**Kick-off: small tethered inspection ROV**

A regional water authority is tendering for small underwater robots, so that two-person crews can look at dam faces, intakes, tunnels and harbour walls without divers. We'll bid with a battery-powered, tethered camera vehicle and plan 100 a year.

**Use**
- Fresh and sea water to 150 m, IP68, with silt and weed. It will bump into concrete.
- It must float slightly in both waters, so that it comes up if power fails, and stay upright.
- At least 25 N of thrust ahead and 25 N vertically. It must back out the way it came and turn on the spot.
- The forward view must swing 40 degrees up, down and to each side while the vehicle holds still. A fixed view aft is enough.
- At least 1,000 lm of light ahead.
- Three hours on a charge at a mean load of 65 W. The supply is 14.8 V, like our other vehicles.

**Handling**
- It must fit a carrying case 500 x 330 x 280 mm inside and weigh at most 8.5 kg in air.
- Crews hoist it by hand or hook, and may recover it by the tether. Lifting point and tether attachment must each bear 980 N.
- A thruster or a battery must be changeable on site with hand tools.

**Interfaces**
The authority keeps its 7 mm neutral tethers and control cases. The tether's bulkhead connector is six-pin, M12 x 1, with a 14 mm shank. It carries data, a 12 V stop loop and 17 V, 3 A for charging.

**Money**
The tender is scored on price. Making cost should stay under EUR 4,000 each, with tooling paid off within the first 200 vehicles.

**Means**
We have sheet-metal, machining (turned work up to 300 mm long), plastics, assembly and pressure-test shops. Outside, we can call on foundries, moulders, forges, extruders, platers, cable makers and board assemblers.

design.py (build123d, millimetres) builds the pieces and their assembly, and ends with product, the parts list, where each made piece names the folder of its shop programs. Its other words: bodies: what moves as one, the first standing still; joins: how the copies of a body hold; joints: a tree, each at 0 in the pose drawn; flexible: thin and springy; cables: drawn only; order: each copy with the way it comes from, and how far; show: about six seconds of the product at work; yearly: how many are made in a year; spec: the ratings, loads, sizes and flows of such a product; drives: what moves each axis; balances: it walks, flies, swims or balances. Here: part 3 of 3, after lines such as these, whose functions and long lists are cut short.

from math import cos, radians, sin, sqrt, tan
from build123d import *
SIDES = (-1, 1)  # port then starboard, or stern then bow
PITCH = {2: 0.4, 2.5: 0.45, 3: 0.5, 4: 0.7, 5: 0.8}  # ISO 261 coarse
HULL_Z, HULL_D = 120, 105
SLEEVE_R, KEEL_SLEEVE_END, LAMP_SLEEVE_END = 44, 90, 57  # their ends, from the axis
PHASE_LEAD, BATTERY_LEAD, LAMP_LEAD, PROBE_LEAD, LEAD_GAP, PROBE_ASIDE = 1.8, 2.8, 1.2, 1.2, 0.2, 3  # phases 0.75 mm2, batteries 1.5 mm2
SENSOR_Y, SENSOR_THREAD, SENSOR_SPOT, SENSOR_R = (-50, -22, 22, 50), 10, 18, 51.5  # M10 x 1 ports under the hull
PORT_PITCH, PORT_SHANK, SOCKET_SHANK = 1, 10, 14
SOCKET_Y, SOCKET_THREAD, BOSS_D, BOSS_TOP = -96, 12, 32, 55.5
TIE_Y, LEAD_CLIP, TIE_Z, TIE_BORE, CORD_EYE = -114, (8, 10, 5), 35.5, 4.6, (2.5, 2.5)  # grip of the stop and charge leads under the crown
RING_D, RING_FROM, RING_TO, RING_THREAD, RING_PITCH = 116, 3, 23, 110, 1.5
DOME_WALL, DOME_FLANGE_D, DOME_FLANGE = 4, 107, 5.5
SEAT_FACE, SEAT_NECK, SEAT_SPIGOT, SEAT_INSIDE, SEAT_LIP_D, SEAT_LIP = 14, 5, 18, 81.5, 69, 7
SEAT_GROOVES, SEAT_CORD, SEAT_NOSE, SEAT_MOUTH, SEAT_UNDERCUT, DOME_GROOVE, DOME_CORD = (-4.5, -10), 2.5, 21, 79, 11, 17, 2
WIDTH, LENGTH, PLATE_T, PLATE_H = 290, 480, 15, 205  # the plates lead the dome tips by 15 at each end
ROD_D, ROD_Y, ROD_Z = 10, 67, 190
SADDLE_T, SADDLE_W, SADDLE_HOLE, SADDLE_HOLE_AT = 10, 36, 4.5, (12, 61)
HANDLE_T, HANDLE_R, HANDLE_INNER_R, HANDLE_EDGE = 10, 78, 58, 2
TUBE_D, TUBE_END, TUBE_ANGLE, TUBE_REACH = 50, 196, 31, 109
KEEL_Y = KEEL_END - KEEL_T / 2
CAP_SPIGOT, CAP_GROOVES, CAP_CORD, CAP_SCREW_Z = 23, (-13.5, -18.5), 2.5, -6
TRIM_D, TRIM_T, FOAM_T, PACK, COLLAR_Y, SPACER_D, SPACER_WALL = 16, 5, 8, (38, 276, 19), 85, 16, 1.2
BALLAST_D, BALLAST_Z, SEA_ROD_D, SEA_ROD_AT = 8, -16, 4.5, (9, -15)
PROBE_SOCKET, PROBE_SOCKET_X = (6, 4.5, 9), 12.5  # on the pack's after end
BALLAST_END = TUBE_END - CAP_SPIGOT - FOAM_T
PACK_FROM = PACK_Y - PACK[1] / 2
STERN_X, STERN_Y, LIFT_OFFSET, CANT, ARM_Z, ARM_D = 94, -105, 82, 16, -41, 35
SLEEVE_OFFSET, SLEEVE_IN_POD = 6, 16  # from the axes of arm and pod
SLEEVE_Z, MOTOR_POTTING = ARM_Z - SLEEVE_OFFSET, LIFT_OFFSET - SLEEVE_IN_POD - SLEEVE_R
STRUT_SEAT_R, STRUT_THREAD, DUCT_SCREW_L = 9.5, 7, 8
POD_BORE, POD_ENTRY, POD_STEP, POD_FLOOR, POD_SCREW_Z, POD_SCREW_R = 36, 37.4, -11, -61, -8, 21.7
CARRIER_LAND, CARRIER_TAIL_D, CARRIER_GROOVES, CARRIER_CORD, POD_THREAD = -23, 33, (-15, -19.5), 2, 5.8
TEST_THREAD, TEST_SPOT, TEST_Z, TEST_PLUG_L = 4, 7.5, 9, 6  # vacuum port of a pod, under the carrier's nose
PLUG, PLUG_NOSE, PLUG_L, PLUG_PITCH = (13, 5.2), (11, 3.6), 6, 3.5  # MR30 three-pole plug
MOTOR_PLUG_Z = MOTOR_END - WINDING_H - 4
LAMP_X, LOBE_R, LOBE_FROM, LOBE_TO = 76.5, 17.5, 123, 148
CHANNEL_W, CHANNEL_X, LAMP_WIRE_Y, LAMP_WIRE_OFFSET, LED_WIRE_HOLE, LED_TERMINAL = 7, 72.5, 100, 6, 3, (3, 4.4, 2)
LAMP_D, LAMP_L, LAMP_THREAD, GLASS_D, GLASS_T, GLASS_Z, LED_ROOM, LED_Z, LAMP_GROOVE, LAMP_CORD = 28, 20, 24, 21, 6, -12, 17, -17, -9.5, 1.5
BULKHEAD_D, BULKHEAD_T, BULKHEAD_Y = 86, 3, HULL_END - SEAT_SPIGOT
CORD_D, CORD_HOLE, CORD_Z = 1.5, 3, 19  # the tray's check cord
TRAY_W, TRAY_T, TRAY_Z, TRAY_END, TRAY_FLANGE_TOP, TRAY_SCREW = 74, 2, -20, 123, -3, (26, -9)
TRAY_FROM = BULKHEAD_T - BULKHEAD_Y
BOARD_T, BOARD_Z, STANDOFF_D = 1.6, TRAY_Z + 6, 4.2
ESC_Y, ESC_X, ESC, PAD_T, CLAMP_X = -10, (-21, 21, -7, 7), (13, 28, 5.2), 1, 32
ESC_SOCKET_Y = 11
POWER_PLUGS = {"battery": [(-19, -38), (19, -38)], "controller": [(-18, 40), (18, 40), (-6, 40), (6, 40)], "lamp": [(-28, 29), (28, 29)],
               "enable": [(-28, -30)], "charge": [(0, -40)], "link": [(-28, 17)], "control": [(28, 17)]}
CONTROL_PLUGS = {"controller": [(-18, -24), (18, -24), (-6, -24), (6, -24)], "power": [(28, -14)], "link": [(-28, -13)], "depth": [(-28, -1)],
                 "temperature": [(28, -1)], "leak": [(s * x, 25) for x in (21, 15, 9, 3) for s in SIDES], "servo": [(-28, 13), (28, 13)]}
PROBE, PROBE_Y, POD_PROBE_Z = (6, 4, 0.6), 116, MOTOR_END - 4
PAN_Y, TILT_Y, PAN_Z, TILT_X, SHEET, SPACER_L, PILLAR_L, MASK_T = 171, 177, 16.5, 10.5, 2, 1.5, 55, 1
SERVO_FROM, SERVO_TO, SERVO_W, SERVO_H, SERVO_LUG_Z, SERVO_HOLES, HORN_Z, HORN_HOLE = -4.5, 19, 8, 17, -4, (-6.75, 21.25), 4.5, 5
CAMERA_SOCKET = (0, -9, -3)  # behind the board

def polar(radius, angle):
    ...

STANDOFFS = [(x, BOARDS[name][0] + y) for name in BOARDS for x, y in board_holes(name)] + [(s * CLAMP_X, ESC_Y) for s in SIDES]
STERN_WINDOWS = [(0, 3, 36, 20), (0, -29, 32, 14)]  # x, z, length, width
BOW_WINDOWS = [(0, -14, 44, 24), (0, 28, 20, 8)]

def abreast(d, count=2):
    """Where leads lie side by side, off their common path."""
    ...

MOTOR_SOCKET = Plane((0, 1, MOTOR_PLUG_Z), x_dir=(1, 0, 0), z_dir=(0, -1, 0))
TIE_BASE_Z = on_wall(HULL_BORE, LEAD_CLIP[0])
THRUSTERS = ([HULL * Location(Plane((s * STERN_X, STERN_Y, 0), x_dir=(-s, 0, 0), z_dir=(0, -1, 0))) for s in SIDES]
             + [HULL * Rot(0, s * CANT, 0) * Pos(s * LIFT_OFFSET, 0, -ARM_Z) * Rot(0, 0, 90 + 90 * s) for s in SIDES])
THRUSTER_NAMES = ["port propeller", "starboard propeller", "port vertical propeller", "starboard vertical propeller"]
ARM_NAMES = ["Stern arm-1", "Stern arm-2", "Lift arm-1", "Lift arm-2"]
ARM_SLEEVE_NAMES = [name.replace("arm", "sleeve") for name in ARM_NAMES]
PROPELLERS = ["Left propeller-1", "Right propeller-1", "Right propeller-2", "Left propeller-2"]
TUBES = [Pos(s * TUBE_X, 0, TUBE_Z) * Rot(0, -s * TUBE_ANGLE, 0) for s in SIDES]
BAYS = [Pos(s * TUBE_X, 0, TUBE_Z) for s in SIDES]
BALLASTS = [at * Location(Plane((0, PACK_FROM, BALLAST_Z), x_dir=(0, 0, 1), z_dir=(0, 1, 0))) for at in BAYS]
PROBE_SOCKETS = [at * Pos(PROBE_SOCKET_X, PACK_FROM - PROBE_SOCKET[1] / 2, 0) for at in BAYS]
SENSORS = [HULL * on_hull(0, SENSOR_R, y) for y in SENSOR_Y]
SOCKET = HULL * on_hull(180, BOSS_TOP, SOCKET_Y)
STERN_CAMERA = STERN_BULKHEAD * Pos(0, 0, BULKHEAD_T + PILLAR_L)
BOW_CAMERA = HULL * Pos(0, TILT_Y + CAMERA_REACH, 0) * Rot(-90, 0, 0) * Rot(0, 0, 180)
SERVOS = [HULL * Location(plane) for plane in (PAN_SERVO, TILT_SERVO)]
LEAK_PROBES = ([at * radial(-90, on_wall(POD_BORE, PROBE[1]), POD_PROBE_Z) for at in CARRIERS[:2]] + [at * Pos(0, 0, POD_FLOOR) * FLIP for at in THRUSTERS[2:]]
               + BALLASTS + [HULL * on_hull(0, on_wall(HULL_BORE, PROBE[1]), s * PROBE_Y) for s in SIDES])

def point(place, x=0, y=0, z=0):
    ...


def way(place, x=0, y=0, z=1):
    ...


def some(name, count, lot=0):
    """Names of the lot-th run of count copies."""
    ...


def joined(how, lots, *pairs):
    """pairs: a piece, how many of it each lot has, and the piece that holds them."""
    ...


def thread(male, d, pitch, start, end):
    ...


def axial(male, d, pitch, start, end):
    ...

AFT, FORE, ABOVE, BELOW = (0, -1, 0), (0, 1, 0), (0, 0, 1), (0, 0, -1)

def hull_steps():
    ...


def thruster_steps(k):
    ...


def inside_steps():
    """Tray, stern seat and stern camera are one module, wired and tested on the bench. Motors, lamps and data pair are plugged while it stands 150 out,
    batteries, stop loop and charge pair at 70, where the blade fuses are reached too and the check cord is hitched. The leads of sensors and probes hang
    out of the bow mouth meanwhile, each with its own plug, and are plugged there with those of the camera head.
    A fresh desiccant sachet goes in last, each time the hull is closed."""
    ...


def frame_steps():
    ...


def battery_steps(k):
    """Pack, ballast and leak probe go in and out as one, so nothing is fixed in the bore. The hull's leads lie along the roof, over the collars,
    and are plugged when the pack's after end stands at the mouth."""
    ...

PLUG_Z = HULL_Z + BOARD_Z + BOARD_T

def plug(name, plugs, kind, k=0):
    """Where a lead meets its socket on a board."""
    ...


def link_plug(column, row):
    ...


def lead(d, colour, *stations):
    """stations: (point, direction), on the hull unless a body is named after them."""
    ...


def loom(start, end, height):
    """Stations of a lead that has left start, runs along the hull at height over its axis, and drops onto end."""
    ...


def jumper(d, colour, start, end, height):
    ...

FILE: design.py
def round_edge(x):
    """Stations of a lead that runs forward under the tray and rises round its bow edge."""
    y, z = (TRAY_END + BULKHEAD_Y - BULKHEAD_T) / 2, HULL_Z + TRAY_Z
    return [((x, y - 8, z - 8), FORE), ((x, y, z), ABOVE), ((x, y, PLUG_Z + 6), ABOVE)]


def from_below(x, end, height):
    rise = round_edge(x)
    return rise + loom(rise[-1][0], end, height)


def power(kind, k=0):
    return plug("power", POWER_PLUGS, kind, k)


def control(kind, k=0):
    return plug("control", CONTROL_PLUGS, kind, k)


def keel_way(k, across, ahead):
    """Stations of a lead that rises through a tube's after sleeve."""
    return [(point(TUBES[k], across, ahead - KEEL_Y, TUBE_REACH - radius), way(TUBES[k])) for radius in (KEEL_SLEEVE_END - 1, SLEEVE_R + 1)]


def battery_leads(k):
    """One loop lets the pack come out as far as its plug, the other the tray."""
    at, bay, s, (x, y, z), turn = TUBES[k], BAYS[k], SIDES[k], power("battery", k), 15 - BALLAST_END
    return [lead(BATTERY_LEAD, colour, (point(bay, -aside, PACK_FROM + 5, PACK[2] / 2 + 2.5), AFT), (point(bay, 11 * s - aside, turn + 18, 9), AFT),
                 (point(bay, 11 * s - aside, turn, 9), AFT), (point(bay, s, turn - 10 + s * aside, 11), (-s, 0, 0)), (point(bay, aside - 9 * s, turn, 11), FORE),
                 (point(at, aside, -KEEL_Y - 9, 11), FORE), *keel_way(k, aside, 0),
                 (point(at, aside, 9 - KEEL_Y, TUBE_REACH - 36), FORE), ((s * 27, y + 21 - s * aside, HULL_Z - 30), (s, 0, 0)),
                 ((s * 35.5, y + 22 - s * aside, HULL_Z - 21), ABOVE), ((s * 35.5, y + 22 - s * aside, HULL_Z + 5), ABOVE),
                 ((s * 28, y + 13 - s * aside, HULL_Z + 17), (-0.7 * s, -0.7, 0)), ((x, y - 2.5 * s * t, z + 18), BELOW), ((x, y - 2.5 * s * t, z), BELOW))
            for colour, t, aside in zip(("red", "black")[::-s], SIDES, abreast(BATTERY_LEAD))]


def lamp_leads(k):
    """Their fold lets the tray come half out."""
    s, (x, y, z), outer = SIDES[k], power("lamp", k), LAMP_X - LAMP_WIRE_OFFSET
    fold = [(36, LAMP_WIRE_Y - 8, 0, AFT), (36, 20, 0, AFT), (34, 13, 7, ABOVE), (32, 20, 14, FORE), (32, 88, 14, FORE), (29, 95, 21, ABOVE),
            (25, 88, 28, AFT), (25, 20, 30, AFT), (37, y + 22, 12, AFT)]
    return [lead(LAMP_LEAD, colour, ((s * outer, LOBE_TO + LED_Z + BOARD_T + 1, level), AFT), ((s * outer, LAMP_WIRE_Y + 12, level), AFT),
                 ((s * (outer - 12), LAMP_WIRE_Y, level), (-s, 0, 0)), ((s * (SLEEVE_R - 1), LAMP_WIRE_Y, level), (-s, 0, 0)),
                 *[((s * (across + t), ahead, level + up), heading) for across, ahead, up, heading in fold], ((x, y - t, z), BELOW))
            for colour, t, level in zip(("black", "red"), SIDES, (HULL_Z + aside for aside in abreast(LAMP_LEAD)))]


def arm_way(k, aside, back=0):
    """Stations of a lead that leaves a pod through its sleeve."""
    at, reach = THRUSTERS[k], (STERN_X, LIFT_OFFSET)[k // 2]
    return [(point(at, x, aside, SLEEVE_Z - back), way(at, 1, 0, 0)) for x in (SLEEVE_IN_POD, reach - SLEEVE_R)]


def phase_leads(k):
    """A turn behind the motor lets their plug come out of the pod, and the length in the hull lets the tray come half out."""
    at, s, socket_y, leads = THRUSTERS[k], SIDES[k % 2], ESC_Y + ESC_SOCKET_Y, []
    for pole, (colour, aside) in enumerate(zip(("blue", "yellow", "white"), abreast(PHASE_LEAD, 3)), -1):
        x, low = ESC_X[k] - PLUG_PITCH * pole, POD_FLOOR + 3
        stations = [(point(at * Location(MOTOR_SOCKET), PLUG_PITCH * pole, 0, PLUG_L), way(at, 0, -1, 0)),
                    (point(at, -6, -11.5 - aside, MOTOR_PLUG_Z - 2), way(at, -1, 0, -0.3))]
        stations += [(point(at, *polar(12.5 + aside, angle), z), way(at, *polar(1, angle - 90), 0)) for angle, z in ((180, low + 8), (90, low + 3), (0, low), (-90, low))]
        stations += [(point(at, -8 - aside, -4.5, low + 1), way(at, 0, 1, 0.2)), (point(at, 0, 3 + aside, low + 5), way(at, 1, 0, 0.5)), *arm_way(k, aside)]
        if k < 2:
            stations += [((s * 33, -46, HULL_Z + 2 - s * aside), (-0.5 * s, 0.8, 0.3)), ((x, -14, HULL_Z + 20), FORE), ((x, socket_y + 8, HULL_Z + 20), FORE),
                         ((x, socket_y + 16, HULL_Z + 12), BELOW), ((x, socket_y + 7, HULL_Z + 4), AFT)]
        else:
            stations += [((s * 34.5, -s * aside, HULL_Z - 10), ABOVE), ((s * (31 + aside), -12, HULL_Z + 18), (0, -0.8, 0.6)), ((s * (28 + aside), -36, HULL_Z + 26), AFT),
                         ((s * (28 + aside), -60, HULL_Z + 26), AFT), ((s * 17, -70 - aside, HULL_Z + 26), (-s, 0, 0)), ((x, -60, HULL_Z + 26), FORE),
                         ((x, socket_y - 24, HULL_Z + 22), FORE)]
        leads.append(lead(PHASE_LEAD, colour, *stations, ((x, socket_y, HULL_Z + BOARD_Z + 2 * PLUG_L), BELOW), ((x, socket_y, HULL_Z + BOARD_Z), BELOW)))
    return leads

def probe_lead(k):
    """Each ends in a two-way plug of its own, and the fold over the control board lets that plug hang out of the bow mouth."""
    at, s, (x, y, z) = LEAK_PROBES[k], SIDES[k % 2], control("leak", k)
    start, top = [(point(at, z=-PROBE[2]), way(at, z=-1))], HULL_Z + 12
    fold = [((x, y - 6, top), AFT), ((x, y - 26, top), AFT), ((x, y - 31, top - 5), BELOW), ((x, y - 26, top - 10), FORE), ((x, y - 6, top - 10), FORE),
            ((x, y, top - 16), BELOW), ((x, y, z), BELOW)]
    rise = [*round_edge(x), ((x, y + 8, top - 10), ABOVE)]
    if k < 2:  # along the floor, then up the wall behind the motor's leads
        pod, back = THRUSTERS[k], SLEEVE_Z - PROBE_ASIDE
        start = [(point(at, -PROBE[0] / 2, 0, -PROBE[2]), way(pod, z=-1)), (point(pod, 4, 16 * s, back - 3), way(pod, 0.8, -0.6 * s, 0)),
                 (point(pod, 9, 6 * s, back - 1), way(pod, 0.3, -s, 0))]
    if k < 4:
        side, level = s * (40 - k // 2 * 2), HULL_Z - 5
        route = [*arm_way(k, 0, PROBE_ASIDE), *[((s * 38.5, 5, HULL_Z - 16), (0, 0.6, 0.8))] * (k // 2), ((side, (-46, 14)[k // 2], level), FORE),
                 ((side, y - 8, level), FORE), (((side + x) / 2, y + 4 + k // 2 * 2, top - 6), (-0.8 * s, 0, 0.6))]
    elif k < 6:  # from the socket on the pack, in a turn round the spacer that lets the pack come out as far as its plugs
        bay, turn = BAYS[k - 4], 19 - BALLAST_END
        start = [(point(PROBE_SOCKETS[k - 4], z=height), ABOVE) for height in (0, PROBE_SOCKET[2] / 2)]
        route = [(point(bay, 15, PACK_FROM - 10, 8), (0, -0.9, -0.4)), (point(bay, 15, turn, -3), AFT), (point(bay, 0, turn - 15, -10.5), (-1, 0, 0)),
                 (point(bay, -15, turn, -3), FORE), (point(bay, -14 - s, turn + 12, 7), (0.3, 0.6, 0.7)), (point(TUBES[k - 4], -4, -KEEL_Y - 9, 15.5), (0.6, 0.8, 0)),
                 *keel_way(k - 4, 0, -PROBE_ASIDE), ((s * 13, 14 - KEEL_Y, HULL_Z - 28), FORE), *rise]
    elif s < 0:
        route = [((-9, 14 - PROBE_Y, HULL_Z - 36), FORE), *rise]
    else:
        route = [((-4, PROBE_Y - 12, HULL_Z - 38), AFT), ((-9, PROBE_Y - 40, HULL_Z - 38), AFT), ((-2, PROBE_Y - 47, HULL_Z - 37), (1, 0, 0)),
                 ((5, PROBE_Y - 40, HULL_Z - 36), FORE), *rise]
    return lead(PROBE_LEAD, "green", *start, *route, *fold)


def probe_tail(k):
    """From a tube's probe to its socket on the pack."""
    return lead(PROBE_LEAD, "green", (point(BALLASTS[k], z=-PROBE[2]), AFT), (point(BAYS[k], 5, PACK_FROM - 8, BALLAST_Z + 4.5), (0.9, 0, 0.4)),
                (point(PROBE_SOCKETS[k], z=-PROBE_SOCKET[2] / 2), ABOVE))


def bow_loop(x, end, z):
    """Stations of the slack that lets the bow end stand off the hull while it is plugged, or the tray come out as far as its fuses."""
    y = end[1]
    return [((x, y - 36, z), AFT), ((x, y - 46, z - 10), BELOW), ((x, y - 36, z - 20), FORE), ((end[0], y - 14, z - 22), FORE), (end, BELOW)]


def tether_lead(s, d, colour, kind):
    """Tied at the lead clip, so that no pull reaches the socket's tails; its fold is still slack when the check cord stops the tray."""
    aside, (x, y, z) = s * (TIE_BORE - d - LEAD_GAP) / 2, power(kind)
    fold = [(7, -9, 31, (0.8 * s, 0, -0.6)), (13, 1, 25, FORE), (13, 34, 25, FORE), (13, 42, 17, BELOW), (13, 34, 9, AFT)]
    return lead(d, colour, ((aside, SOCKET_Y - 2, HULL_Z + BOSS_TOP - SOCKET_SHANK), BELOW), ((aside, TIE_Y + 7, HULL_Z + TIE_Z - 1), AFT),
                *[((aside, TIE_Y + ahead, HULL_Z + TIE_Z), AFT) for ahead in (1.5, -1.5)],
                *[((s * across, TIE_Y + ahead, HULL_Z + up), heading) for across, ahead, up, heading in fold],
                ((x, y + 9, HULL_Z + 8), AFT), ((x, y, HULL_Z - 1), BELOW), ((x, y, z), BELOW))


def check_cord():
    """Hitched through the stern bulkhead, it stops the tray 75 out, before any lead is taut."""
    eye, z = HULL_Z + TIE_BASE_Z - CORD_EYE[1], HULL_Z + CORD_Z
    cord = lead(CORD_D, "white", ((0, TIE_Y, eye), (1, 0, 0)), ((LEAD_CLIP[0] / 2, TIE_Y, eye), (1, 0, 0)), ((11, TIE_Y + 12, eye - 3), FORE),
                ((18, TIE_Y + 26, eye - 6), (0.8, 0, -0.6)), ((23, TIE_Y + 12, eye - 12), AFT), ((10, TIE_Y - 5, z + 2), (-1, 0, 0)),
                ((0, TRAY_FROM, z), AFT), ((0, -BULKHEAD_Y, z), AFT))
    return {**cord, "finish": "white plastic"}


def wiring():
    leads, esc_z = [*battery_leads(0), *battery_leads(1), *lamp_leads(0), *lamp_leads(1)], HULL_Z + BOARD_Z - ESC[2] / 2
    for k, x in enumerate(ESC_X):
        leads += [*phase_leads(k), jumper(3, "red", power("controller", k), (x, ESC_Y - 10, HULL_Z + BOARD_Z), 0),
                  lead(1.4, "white", ((x, ESC_Y + ESC[1] / 2, esc_z), FORE), ((x, ESC_Y + ESC[1] / 2 + 6, esc_z + 6), ABOVE),
                       *loom((x, ESC_Y + ESC[1] / 2 + 6), control("controller", k), 8))]
    socket = point(SOCKET, z=-SOCKET_SHANK)
    leads += [lead(2, "blue", ((0, SOCKET_Y + 2, socket[2]), BELOW), *loom(socket, link_plug(0, -1), 20)),
              tether_lead(-1, 1.6, "yellow", "enable"), tether_lead(1, 2.5, "orange", "charge"), check_cord(),
              jumper(2, "red", power("link"), link_plug(-1, -1), 15), jumper(2.5, "grey", power("control"), control("power"), 15),
              jumper(1.6, "grey", link_plug(-1, 1), control("link"), 5)]
    for at, s, kind in zip(SENSORS, SIDES, ("depth", "temperature")):
        start = point(at, z=-PORT_SHANK)
        leads.append(lead(2, "grey", (start, ABOVE), ((s, start[1] + 9, start[2] + 9), FORE), *from_below(s * 18, control(kind), 18)))
    leads += [probe_lead(k) for k in range(len(LEAK_PROBES))] + [probe_tail(0), probe_tail(1)]
    stern, bow = point(STERN_CAMERA, *CAMERA_SOCKET), point(BOW_CAMERA, *CAMERA_SOCKET)
    window, low, high = (HULL_Z + w[1] for w in STERN_WINDOWS[:1] + BOW_WINDOWS)
    return leads + [
        lead(3, "black", (stern, FORE), ((0, -BULKHEAD_Y, window), FORE), *loom((0, -BULKHEAD_Y + 20), link_plug(1, -1), 16)),
        lead(2.5, "red", (bow, AFT, "camera"), ((bow[0], bow[1] - 3, bow[2]), AFT, "camera"), ((0, PAN_Y, HULL_Z - 24), AFT, "yoke"),
             ((0, BULKHEAD_Y + 4, low), (0, -0.8, 0.6)), ((0, BULKHEAD_Y - 32, HULL_Z + 10), AFT), *bow_loop(0, link_plug(0, 1), high + 8)),
        lead(1.6, "red", (point(SERVOS[0], SERVO_TO, 0, -12), AFT), ((-3, BULKHEAD_Y - 2, high), AFT), *bow_loop(-6, control("servo", 0), high)),
        lead(1.6, "red", (point(SERVOS[1], SERVO_TO, 0, -13), AFT, "yoke"), ((4, BULKHEAD_Y + 1, low + 7), AFT), ((7, BULKHEAD_Y - 12, low + 14), (0, -0.6, 0.8)),
             *bow_loop(6, control("servo", 1), high))]


YELLOW, WHITE, BLACK = "#e2ec2c paint", "#f1f0ec plastic", "black anodised"
ALUMINIUM, SHEET_ALUMINIUM, STAINLESS = "aluminium 6061-T6", "aluminium 5052-H32", "stainless steel 316"
PAINTED_PVC, BRIGHT_STEEL, FOAM = ("PVC", YELLOW), (STAINLESS, "stainless steel"), ("foam", "dark grey foam")
BRIGHT_BAR, BLACK_BAR, CASTING = (ALUMINIUM, "aluminium"), (ALUMINIUM, BLACK), ("aluminium A356", "aluminium")
BRIGHT_SHEET, BLACK_SHEET, LAMINATE = (SHEET_ALUMINIUM, "aluminium"), (SHEET_ALUMINIUM, BLACK), ("FR4", "green plastic")
BLACK_ACETAL, GREY_PVC, BRASS = ("acetal (POM)", "black plastic"), ("PVC", "grey plastic"), ("brass C360", "brass")
MADE = {
    "Hull": PAINTED_PVC, "Dome seat": ("PVC", "black plastic"), "Retaining ring": BLACK_ACETAL, "Socket boss": PAINTED_PVC,
    "Stern sleeve": GREY_PVC, "Lift sleeve": GREY_PVC, "Keel sleeve": GREY_PVC, "Lamp sleeve": GREY_PVC,
    "Side plate": ("PP", WHITE), "Saddle": PAINTED_PVC, "Handle": PAINTED_PVC, "Cross rod": ("acetal (POM)", WHITE), "Strap": BRIGHT_STEEL,
    "Keel cradle": PAINTED_PVC, "Battery tube": PAINTED_PVC, "Pack collar": FOAM, "Pack buffer": FOAM, "Pack spacer": GREY_PVC,
    "Tube cap": BLACK_ACETAL, "Trim weight": BRASS, "Ballast rod": BRASS, "Sea ballast rod": BRASS,
    "Stern arm": PAINTED_PVC, "Lift arm": PAINTED_PVC, "Motor pod": PAINTED_PVC, "Seal carrier": BRIGHT_BAR,
    "Bearing spacer": BRIGHT_BAR, "Propeller shaft": BRIGHT_STEEL, "Left propeller": CASTING, "Right propeller": CASTING,
    "Duct strut": BRIGHT_BAR, "Duct": BRIGHT_BAR,
    "Lamp lobe": PAINTED_PVC, "Lamp fairing": PAINTED_PVC, "Lamp body": BLACK_BAR, "Lamp bezel": BLACK_BAR,
    "Stern bulkhead": BLACK_SHEET, "Bow bulkhead": BLACK_SHEET, "Tray": BRIGHT_SHEET, "Power board": LAMINATE, "Control board": LAMINATE,
    "Thermal pad": ("silicone", "grey rubber"), "Controller clamp": BRIGHT_SHEET, "Tray shoe": FOAM,
    "Camera mask": BLACK_ACETAL, "Pan bracket": BLACK_SHEET, "Pan yoke": BLACK_SHEET, "Camera cradle": BLACK_SHEET}
THREADS = {
    "Dome seat": [axial(True, RING_THREAD, RING_PITCH, SEAT_NECK, SEAT_FACE)],
    "Retaining ring": [axial(False, RING_THREAD, RING_PITCH, RING_FROM, SEAT_FACE + DOME_FLANGE - 3)],
    "Lamp body": [axial(False, LAMP_THREAD, 1, 0, GLASS_Z + GLASS_T + 1)],
    "Lamp bezel": [axial(True, LAMP_THREAD, 1, -1.3, GLASS_Z + GLASS_T)]}
POTTINGS = ["Motor lead potting", "Lamp lead potting", "Lamp body potting"]
BLENDS = {"Boss blend": 1, "Arm blend": 4, "Fairing blend": 4, "Pod blend": 4, "Saddle blend": 8, "Keel blend": 4}
MOTOR = "frameless sensorless brushless motor 30 x 20, 12 slots, 14 poles, 14.8 V 100 W, 400 rpm/V, 0.35 ohm, 6 A"
SERVO = "metal-gear micro servo 23.5 x 8 x 17 with potentiometer and horn, 5 V, 0.2 N m"
PORT_THREAD = [axial(True, SENSOR_THREAD, PORT_PITCH, 0, -PORT_SHANK)]


def fastener(name):
    return {"bought": name, "material": STAINLESS, "finish": "stainless steel"}


def o_ring(inside, cord):
    return {"bought": f"ORING {inside:g}x{cord:g}", "material": "rubber NBR", "finish": "black rubber"}


def unit(name, finish, material, grams, **more):
    return {"bought": name, "finish": finish, "material": material, "grams": grams, **more}


product = {
    "name": "Small inspection ROV, underwater robot",
    "yearly": 100,
    "pieces": {
        **{name: {"folder": name.lower().replace(" ", "_"), "material": material, "finish": finish, **({"threads": THREADS[name]} if name in THREADS else {})}
           for name, (material, finish) in MADE.items()},
        "Hull O-ring": o_ring(85, SEAT_CORD), "Dome O-ring": o_ring(82, DOME_CORD), "Socket O-ring": o_ring(SOCKET_THREAD, 1.5),
        "Port O-ring": o_ring(SENSOR_THREAD, 1.5), "Cap O-ring": o_ring(37.5, CAP_CORD), "Carrier O-ring": o_ring(32.5, CARRIER_CORD), "Lamp O-ring": o_ring(20.5, LAMP_CORD),
        "Seat screw": fastener("ISO4762 M3x16"), "Bulkhead screw": fastener("ISO4762 M3x10"), "Bracket screw": fastener("ISO4762 M3x6"),
        "Board screw": fastener("ISO4762 M3x6"), "Clamp screw": fastener("ISO4762 M3x6"), "Dowel": fastener("ISO2338 3x6"),
        "Hub screw": fastener("ISO4762 M2.5x8"), "Mask screw": {"bought": "ISO4762 M2x8", "finish": "blackened steel"}, "Camera screw": fastener("ISO4762 M2x6"),
        "Servo screw": fastener("ISO4762 M2x3"), "Horn screw": fastener("ISO4762 M2x4"), "Trim screw": fastener("ISO4762 M5x12"),
        "Pod screw": fastener("ISO10642 M3x8"), "Tube screw": fastener("ISO10642 M3x10"), "Frame screw": fastener("ISO10642 M5x30"),
        "Frame washer": fastener("ISO7089 M5"), "Frame nut": fastener("ISO7040 M5"), "Rod stud": fastener("ROD M5x65"),
        "Standoff": {"bought": "STANDOFF M3x8"}, "Drive pin": fastener("ISO 8752 slotted spring pin 2 x 10"),
        "Keel screw": fastener("ISO4762 M5x35"), "Keel washer": fastener("ISO7089 M5"), "Keel nut": fastener("ISO7040 M5"),
        "Tray nut": {"bought": "CLINCH M3"}, "Tray screw": fastener("ISO4762 M3x8"),
        "Duct screw": {**fastener("ISO 2009 slotted countersunk screw M3 x 8"), "threads": [axial(True, 3, PITCH[3], -1.25, -DUCT_SCREW_L)]},
        "Seal shim": fastener("DIN 988 shim ring 7 x 13 x 1"),
        "Seal circlip": {**fastener("constant-section circlip without lugs for a bore of 13, 1.4 x 1"), "flexible": True},
        "Bearing circlip": {**fastener("constant-section circlip without lugs for a bore of 16, 1.65 x 1"), "flexible": True},
        "Pod test screw": {**fastener("self-sealing socket head screw M4 x 6 with an O-ring in its head, 30 bar"),
                           "threads": [axial(True, TEST_THREAD, PITCH[TEST_THREAD], 0, -TEST_PLUG_L)]},
        "Bearing outer ring": {"bought": "BEARING 688"}, "Bearing inner ring": {"bought": "BEARING 688"},
        "Shaft seal": unit("spring-loaded PTFE rotary lip seal 6 x 13 x 4, 30 bar", "black plastic", "PTFE", 0.6),
        "Motor stator": unit(MOTOR, "steel", "electrical steel M270-35A", 58),
        "Motor rotor": unit(MOTOR, "steel", "steel C45", 32),
        "Motor plug": unit("MR30 keyed three-pole plug, 15 A", "#e8b81c plastic", "PA6", 1.5),
        "Motor controller": unit("reversing brushless motor controller (ESC) 14.8 V 20 A, with current limit, stall cut-off and MR30 socket", "blue plastic", "FR4", 8),
        "Battery pack": unit("lithium-ion battery pack 4S2P 18650, 14.8 V 7 Ah, with 20 A fuse and a protection board that balances and reads its thermistor",
                             "blue plastic", "PVC", 400),
        "Dome": {"bought": "optical acrylic dome port 94 x 4 with flange 107, 30 bar", "material": "acrylic", "finish": "clear"},
        "Tether socket": unit("six-pin underwater bulkhead connector M12 x 1, 5 A, 30 bar", "stainless steel", STAINLESS, 25,
                              threads=[axial(True, SOCKET_THREAD, PORT_PITCH, 0, -SOCKET_SHANK)]),
        "Depth sensor": unit("pressure sensor 30 bar, I2C, M10 x 1", "stainless steel", STAINLESS, 14, threads=PORT_THREAD),
        "Temperature probe": unit("water temperature sensor, I2C, M10 x 1", "stainless steel", STAINLESS, 13, threads=PORT_THREAD),
        "Vacuum plug": unit("bulkhead vent with vacuum test plug M10 x 1", "stainless steel", STAINLESS, 13, threads=PORT_THREAD),
        "Relief valve": unit("subsea pressure relief valve M10 x 1, opens outward at 0.5 bar", "stainless steel", STAINLESS, 15, threads=PORT_THREAD),
        "Leak probe": unit("self-adhesive leak sensor foil with two gold contacts, a 470k end resistor and a two-way plug", "gold", "PET", 0.1),
        "Probe socket": unit("keyed two-way wire-to-wire socket, 2 mm pitch", "white plastic", "PA6", 0.3),
        "Lead clip": unit("bonded cable-tie base 8 x 10 with eye and cable tie", "white plastic", "PA6", 0.5),
        "Desiccant sachet": unit("self-adhesive desiccant sachet with 5 g of silica gel", "white plastic", "PET", 5.5),
        **{name: {"bought": "two-part polyurethane potting compound", "material": "resin", "finish": "black plastic"} for name in POTTINGS},
        **{name: {"bought": "two-part epoxy resin, thickened to a filler and painted with the hull", "material": "resin", "finish": YELLOW} for name in BLENDS},
        "LED": unit("LED module 16 mm, 9 V 5 W 600 lm, with bottom-entry terminal and a current regulator that dims it from 50 C", "#e9e27a plastic", ALUMINIUM, 1),
        "Reflector": unit("wide-beam LED reflector 16.7 mm", "chrome", "PC", 0.4),
        "Lamp glass": unit("borosilicate window 21 x 6", "clear", "glass", 4.6),
        "Link module": unit("power-line modem with two Ethernet ports and a serial port, 9 V 3 W", "green plastic", "FR4", 20),
        "Camera": unit("1080p board camera 38 x 38, 1/2.8 inch CMOS, 9 V 1.5 W", "#2a2622 plastic", "FR4", 12, threads=[axial(False, 12, 0.5, BOARD_T + 8, BOARD_T + 1)]),
        "Lens": unit("M12 lens 2.8 mm", "black plastic", "glass", 4, threads=[axial(True, 12, 0.5, 10, 3)]),
        "Camera pillar": unit("hexagon standoff M2 x 55, male and female", BLACK, ALUMINIUM, 2,
                              threads=[axial(True, 2, PITCH[2], 0, -BULKHEAD_T), axial(False, 2, PITCH[2], PILLAR_L, PILLAR_L - 6)]),
        "Camera spacer": unit("nylon spacer 4 x 2.2 x 1.5", "black plastic", "PA6", 0.02),
        "Servo case": unit(SERVO, "dark grey plastic", ALUMINIUM, 7),
        "Servo output": unit(SERVO, BLACK, ALUMINIUM, 1,
                             threads=[thread(False, 2, PITCH[2], (s * HORN_HOLE, 0, HORN_Z), (s * HORN_HOLE, 0, HORN_Z - 2)) for s in SIDES]),
    },
    "bodies": {
        "hull": ["Hull-1"],
        **{name: [PROPELLERS[k], *(f"{piece}-{k + 1}" for piece in ("Propeller shaft", "Motor rotor", "Drive pin", "Hub screw")),
                  *some("Bearing inner ring", 2, k)] for k, name in enumerate(THRUSTER_NAMES)},
        "yoke": ["Pan yoke-1", "Servo output-1", "Servo case-2", *some("Horn screw", 2), *some("Servo screw", 2, 1)],
        "camera": ["Camera cradle-1", "Servo output-2", "Camera-2", "Lens-2", *some("Horn screw", 2, 1), *some("Camera spacer", 4, 1), *some("Camera screw", 4)],
    },
    "joins": [
        # Solvent cement
        *[[name, "Hull-1", "glue"] for piece, count in (("Socket boss", 1), ("Saddle", 2), ("Keel cradle", 2), ("Stern arm", 2), ("Lift arm", 2),
                                                        ("Lamp lobe", 2), ("Lamp fairing", 2), ("Stern sleeve", 2), ("Lift sleeve", 2), ("Keel sleeve", 4),
                                                        ("Lamp sleeve", 2)) for name in some(piece, count)],
        *[["Handle-1", saddle, "glue"] for saddle in some("Saddle", 2)],
        *[[pod, name, "glue"] for pod, name in zip(some("Motor pod", 4), ARM_NAMES)],
        *[[liner, name, "glue"] for names in (ARM_NAMES, some("Motor pod", 4)) for liner, name in zip(ARM_SLEEVE_NAMES, names)],
        *[[liner, cradle, "glue"] for liner, cradle in zip(some("Keel sleeve", 4), 2 * some("Keel cradle", 2))],
        *[[tube, cradle, "glue"] for tube in some("Battery tube", 2) for cradle in some("Keel cradle", 2)],
        *joined("glue", 2, ("Lamp fairing", 1, "Lamp lobe"), ("Keel sleeve", 2, "Battery tube")),
        # Potting, epoxy and adhesive faces; a drop of varnish keeps each lens in focus
        *[[name, "Hull-1", "glue"] for name in ("Boss blend-1", *some("Arm blend", 4), *some("Fairing blend", 4), *some("Saddle blend", 8), *some("Dowel", 4), "Lead clip-1",
                                                "Desiccant sachet-1")],
        *[[probe, name, "glue"] for probe, name in zip(some("Leak probe", 8), some("Motor pod", 4) + some("Ballast rod", 2) + 2 * ["Hull-1"])],
        *[[potting, liner, "glue"] for potting, liner in zip(some("Motor lead potting", 4), ARM_SLEEVE_NAMES)],
        *joined("glue", 1, ("Tray shoe", 4, "Tray")),
        *joined("glue", 4, ("Motor stator", 1, "Seal carrier"), ("Duct strut", 3, "Seal carrier"), ("Pod blend", 1, "Motor pod")),
        *[[name, "Thermal pad-1", "glue"] for name in ("Tray-1", *some("Motor controller", 4))],
        *joined("glue", 2, ("Lamp body", 1, "Lamp lobe"), ("LED", 1, "Lamp body"), ("Lamp body potting", 1, "Lamp body"), ("Lens", 1, "Camera"),
                ("Pack collar", 2, "Battery pack"), ("Pack spacer", 1, "Battery pack"), ("Lamp lead potting", 1, "Lamp sleeve"),
                ("Pack collar", 2, "Ballast rod"), ("Probe socket", 1, "Battery pack"), ("Keel blend", 2, "Battery tube")),
        # Each rotor slides up to its shoulder by hand, on high-strength retaining compound with an activator for the stainless shaft
        *joined("glue", 4, ("Motor rotor", 1, "Propeller shaft")),
        # Threadlocker on all that the reversing thrusters shake
        *joined("glue", 4, ("Hub screw", 1, "Propeller shaft"), ("Pod screw", 1, "Seal carrier")),
        *joined("glue", 12, ("Duct screw", 1, "Duct strut")),
        # Press fits; standoffs and tray nuts clinch themselves into the sheet
        *joined("press", 1, ("Standoff", len(STANDOFFS), "Tray"), ("Tray nut", 2, "Tray")),
        *joined("press", 4, ("Bearing inner ring", 2, "Propeller shaft"), ("Drive pin", 1, "Propeller shaft"), ("Shaft seal", 2, "Seal carrier"),
                ("Motor plug", 1, "Motor stator")),
        # The foam only grips, and slides under a hand's push
        *joined("press", 2, ("Pack collar", 2, "Battery tube"), ("Pack buffer", 2, "Battery tube")),
        *[[collar, rod, "press"] for k in range(2) for collar in some("Pack collar", 2, k) for rod in some("Sea ballast rod", 2, k)],
    ],
    "joints": [
        *[{"name": name, "type": "hinge", "on": "hull", "moves": name, "at": point(at), "axis": way(at)} for name, at in zip(THRUSTER_NAMES, THRUSTERS)],
        {"name": "camera pan", "type": "hinge", "on": "hull", "moves": "yoke", "at": point(SERVOS[0]), "axis": [0, 0, 1], "range": [-45, 45]},
        {"name": "camera tilt", "type": "hinge", "on": "yoke", "moves": "camera", "at": point(SERVOS[1]), "axis": [1, 0, 0], "range": [-45, 45]},
    ],
    "drives": [
        # 0.024 N m/A: at 4,150 rpm and 15 N of thrust the propeller takes 0.12 N m and the seals 0.02, which is 5.8 A at 12.4 V.
        # Each controller holds its motor to 6 A (8.3 A for 2 s) and 5,000 rpm, and shuts off a fouled one until the pilot clears it.
        # The winding's 12 W go straight through the carrier into the water.
        *[{"joint": name, "by": [f"Motor stator-{n}", f"Motor rotor-{n}"], "rated": 0.14, "peak": 0.2, "speed": 30000, "brake": False} for n, name in enumerate(THRUSTER_NAMES, 1)],
        *[{"joint": name, "by": [f"Servo case-{n}", f"Servo output-{n}"], "rated": 0.07, "peak": 0.2, "speed": 400, "brake": False}
          for n, name in enumerate(("camera pan", "camera tilt"), 1)],
    ],
    "balances": True,  # it swims
    # Rails
    #   14.8 V, 23 A at full thrust and 35 A for 2 s: two 7 Ah packs, each on a red and a black lead with an XT30 at both ends, and with its own 15 A fuse
    #   and ideal diode on the power board, so that neither feeds the other; then the main switch, an 8 A fuse for each controller and 3 A for the converters.
    #   If a pack drops out, its ideal diode tells the control board on a core of its own, beside the rail's voltage, and the thrusters' current is halved.
    #   9 V, 1.8 A, from a converter on the power board: lamps (a red and a black lead each, dimmed there) and link module (red), which feeds both cameras.
    #   5 V, 1 A, from a converter on the power board: control board (grey) and both servos. 3.3 V is made on the control board.
    # Each motor: three phase wires from its controller, which has a supply pair (red) from the power board and a signal pair (white) from the control board.
    # Pan and tilt servos, depth sensor, temperature probe and the eight leak probes (green) plug into the control board, the cameras into the link module.
    #   Each probe has its own socket and is read against its end resistor, so that dry, wet and unplugged or torn are told apart.
    # Tether socket: a data pair (blue) to the link module; a stop pair (yellow), on which the control case sends 12 V through its two-pole stop button
    #   to the relay that holds the main switch on, so that a cut, shorted or wet tether drops it; and a charge pair (orange), dead behind its diodes,
    #   by which a 17 V 3 A charger fills both packs in place, with the vacuum plug open.
    # Tether, reel and control case are left out: the cables end at the socket.
    "cables": wiring(),
    "order": [*hull_steps(), *[step for k in range(4) for step in thruster_steps(k)], *inside_steps(), *frame_steps(), *battery_steps(0), *battery_steps(1)],
    "show": [
        {"light": True, "seconds": 0.5},
        {"move": {"port vertical propeller": 1080, "starboard vertical propeller": -1080, "camera tilt": -45}, "seconds": 1.5},
        {"move": {"port propeller": 1080, "starboard propeller": -1080, "camera tilt": 0, "camera pan": 45}, "seconds": 1.5},
        {"move": {"port propeller": 2160, "starboard propeller": 0, "camera pan": -45}, "seconds": 1.5},
        {"move": {"port vertical propeller": 0, "starboard vertical propeller": 0, "camera pan": 0, "camera tilt": 45}, "seconds": 1.5},
    ],
    # It has some 43 g of lift at sea, and 33 g in fresh water without the sea ballast rods. Its mass then hangs 9 and 7 mm under its buoyancy,
    #   which rights it with 0.67 and 0.52 N m at most. No thruster controls pitch: the stern thrust is ramped over 3 s, full ahead on a slack tether
    #   trims it 14 and 17 degrees bow down, and the tilt servo holds the camera's line by the attitude sensor.
    # The tether's grip is tied through the after saddle's two holes, where its drag offsets the bow-down moment of the thrust.
    # That saddle and the handle, by which the vehicle is hoisted, both bear the tether's 100 kgf.
    "spec": {"size": [LENGTH, WIDTH, None], "grams": 7670, "volts": 14.8, "watts": 65, "run_hours": 3, "ip": 68, "depth_m": 150, "use": "wet, outdoor",
             "loads": [{"on": "Handle-1", "newtons": 980, "way": list(ABOVE), "at": [0, 0, HULL_Z + HULL_D / 2 + HANDLE_INNER_R]},
                       {"on": "Saddle-1", "newtons": 980, "way": list(AFT), "at": [0, -ROD_Y, HULL_Z + SADDLE_HOLE_AT[1]]}]},
}
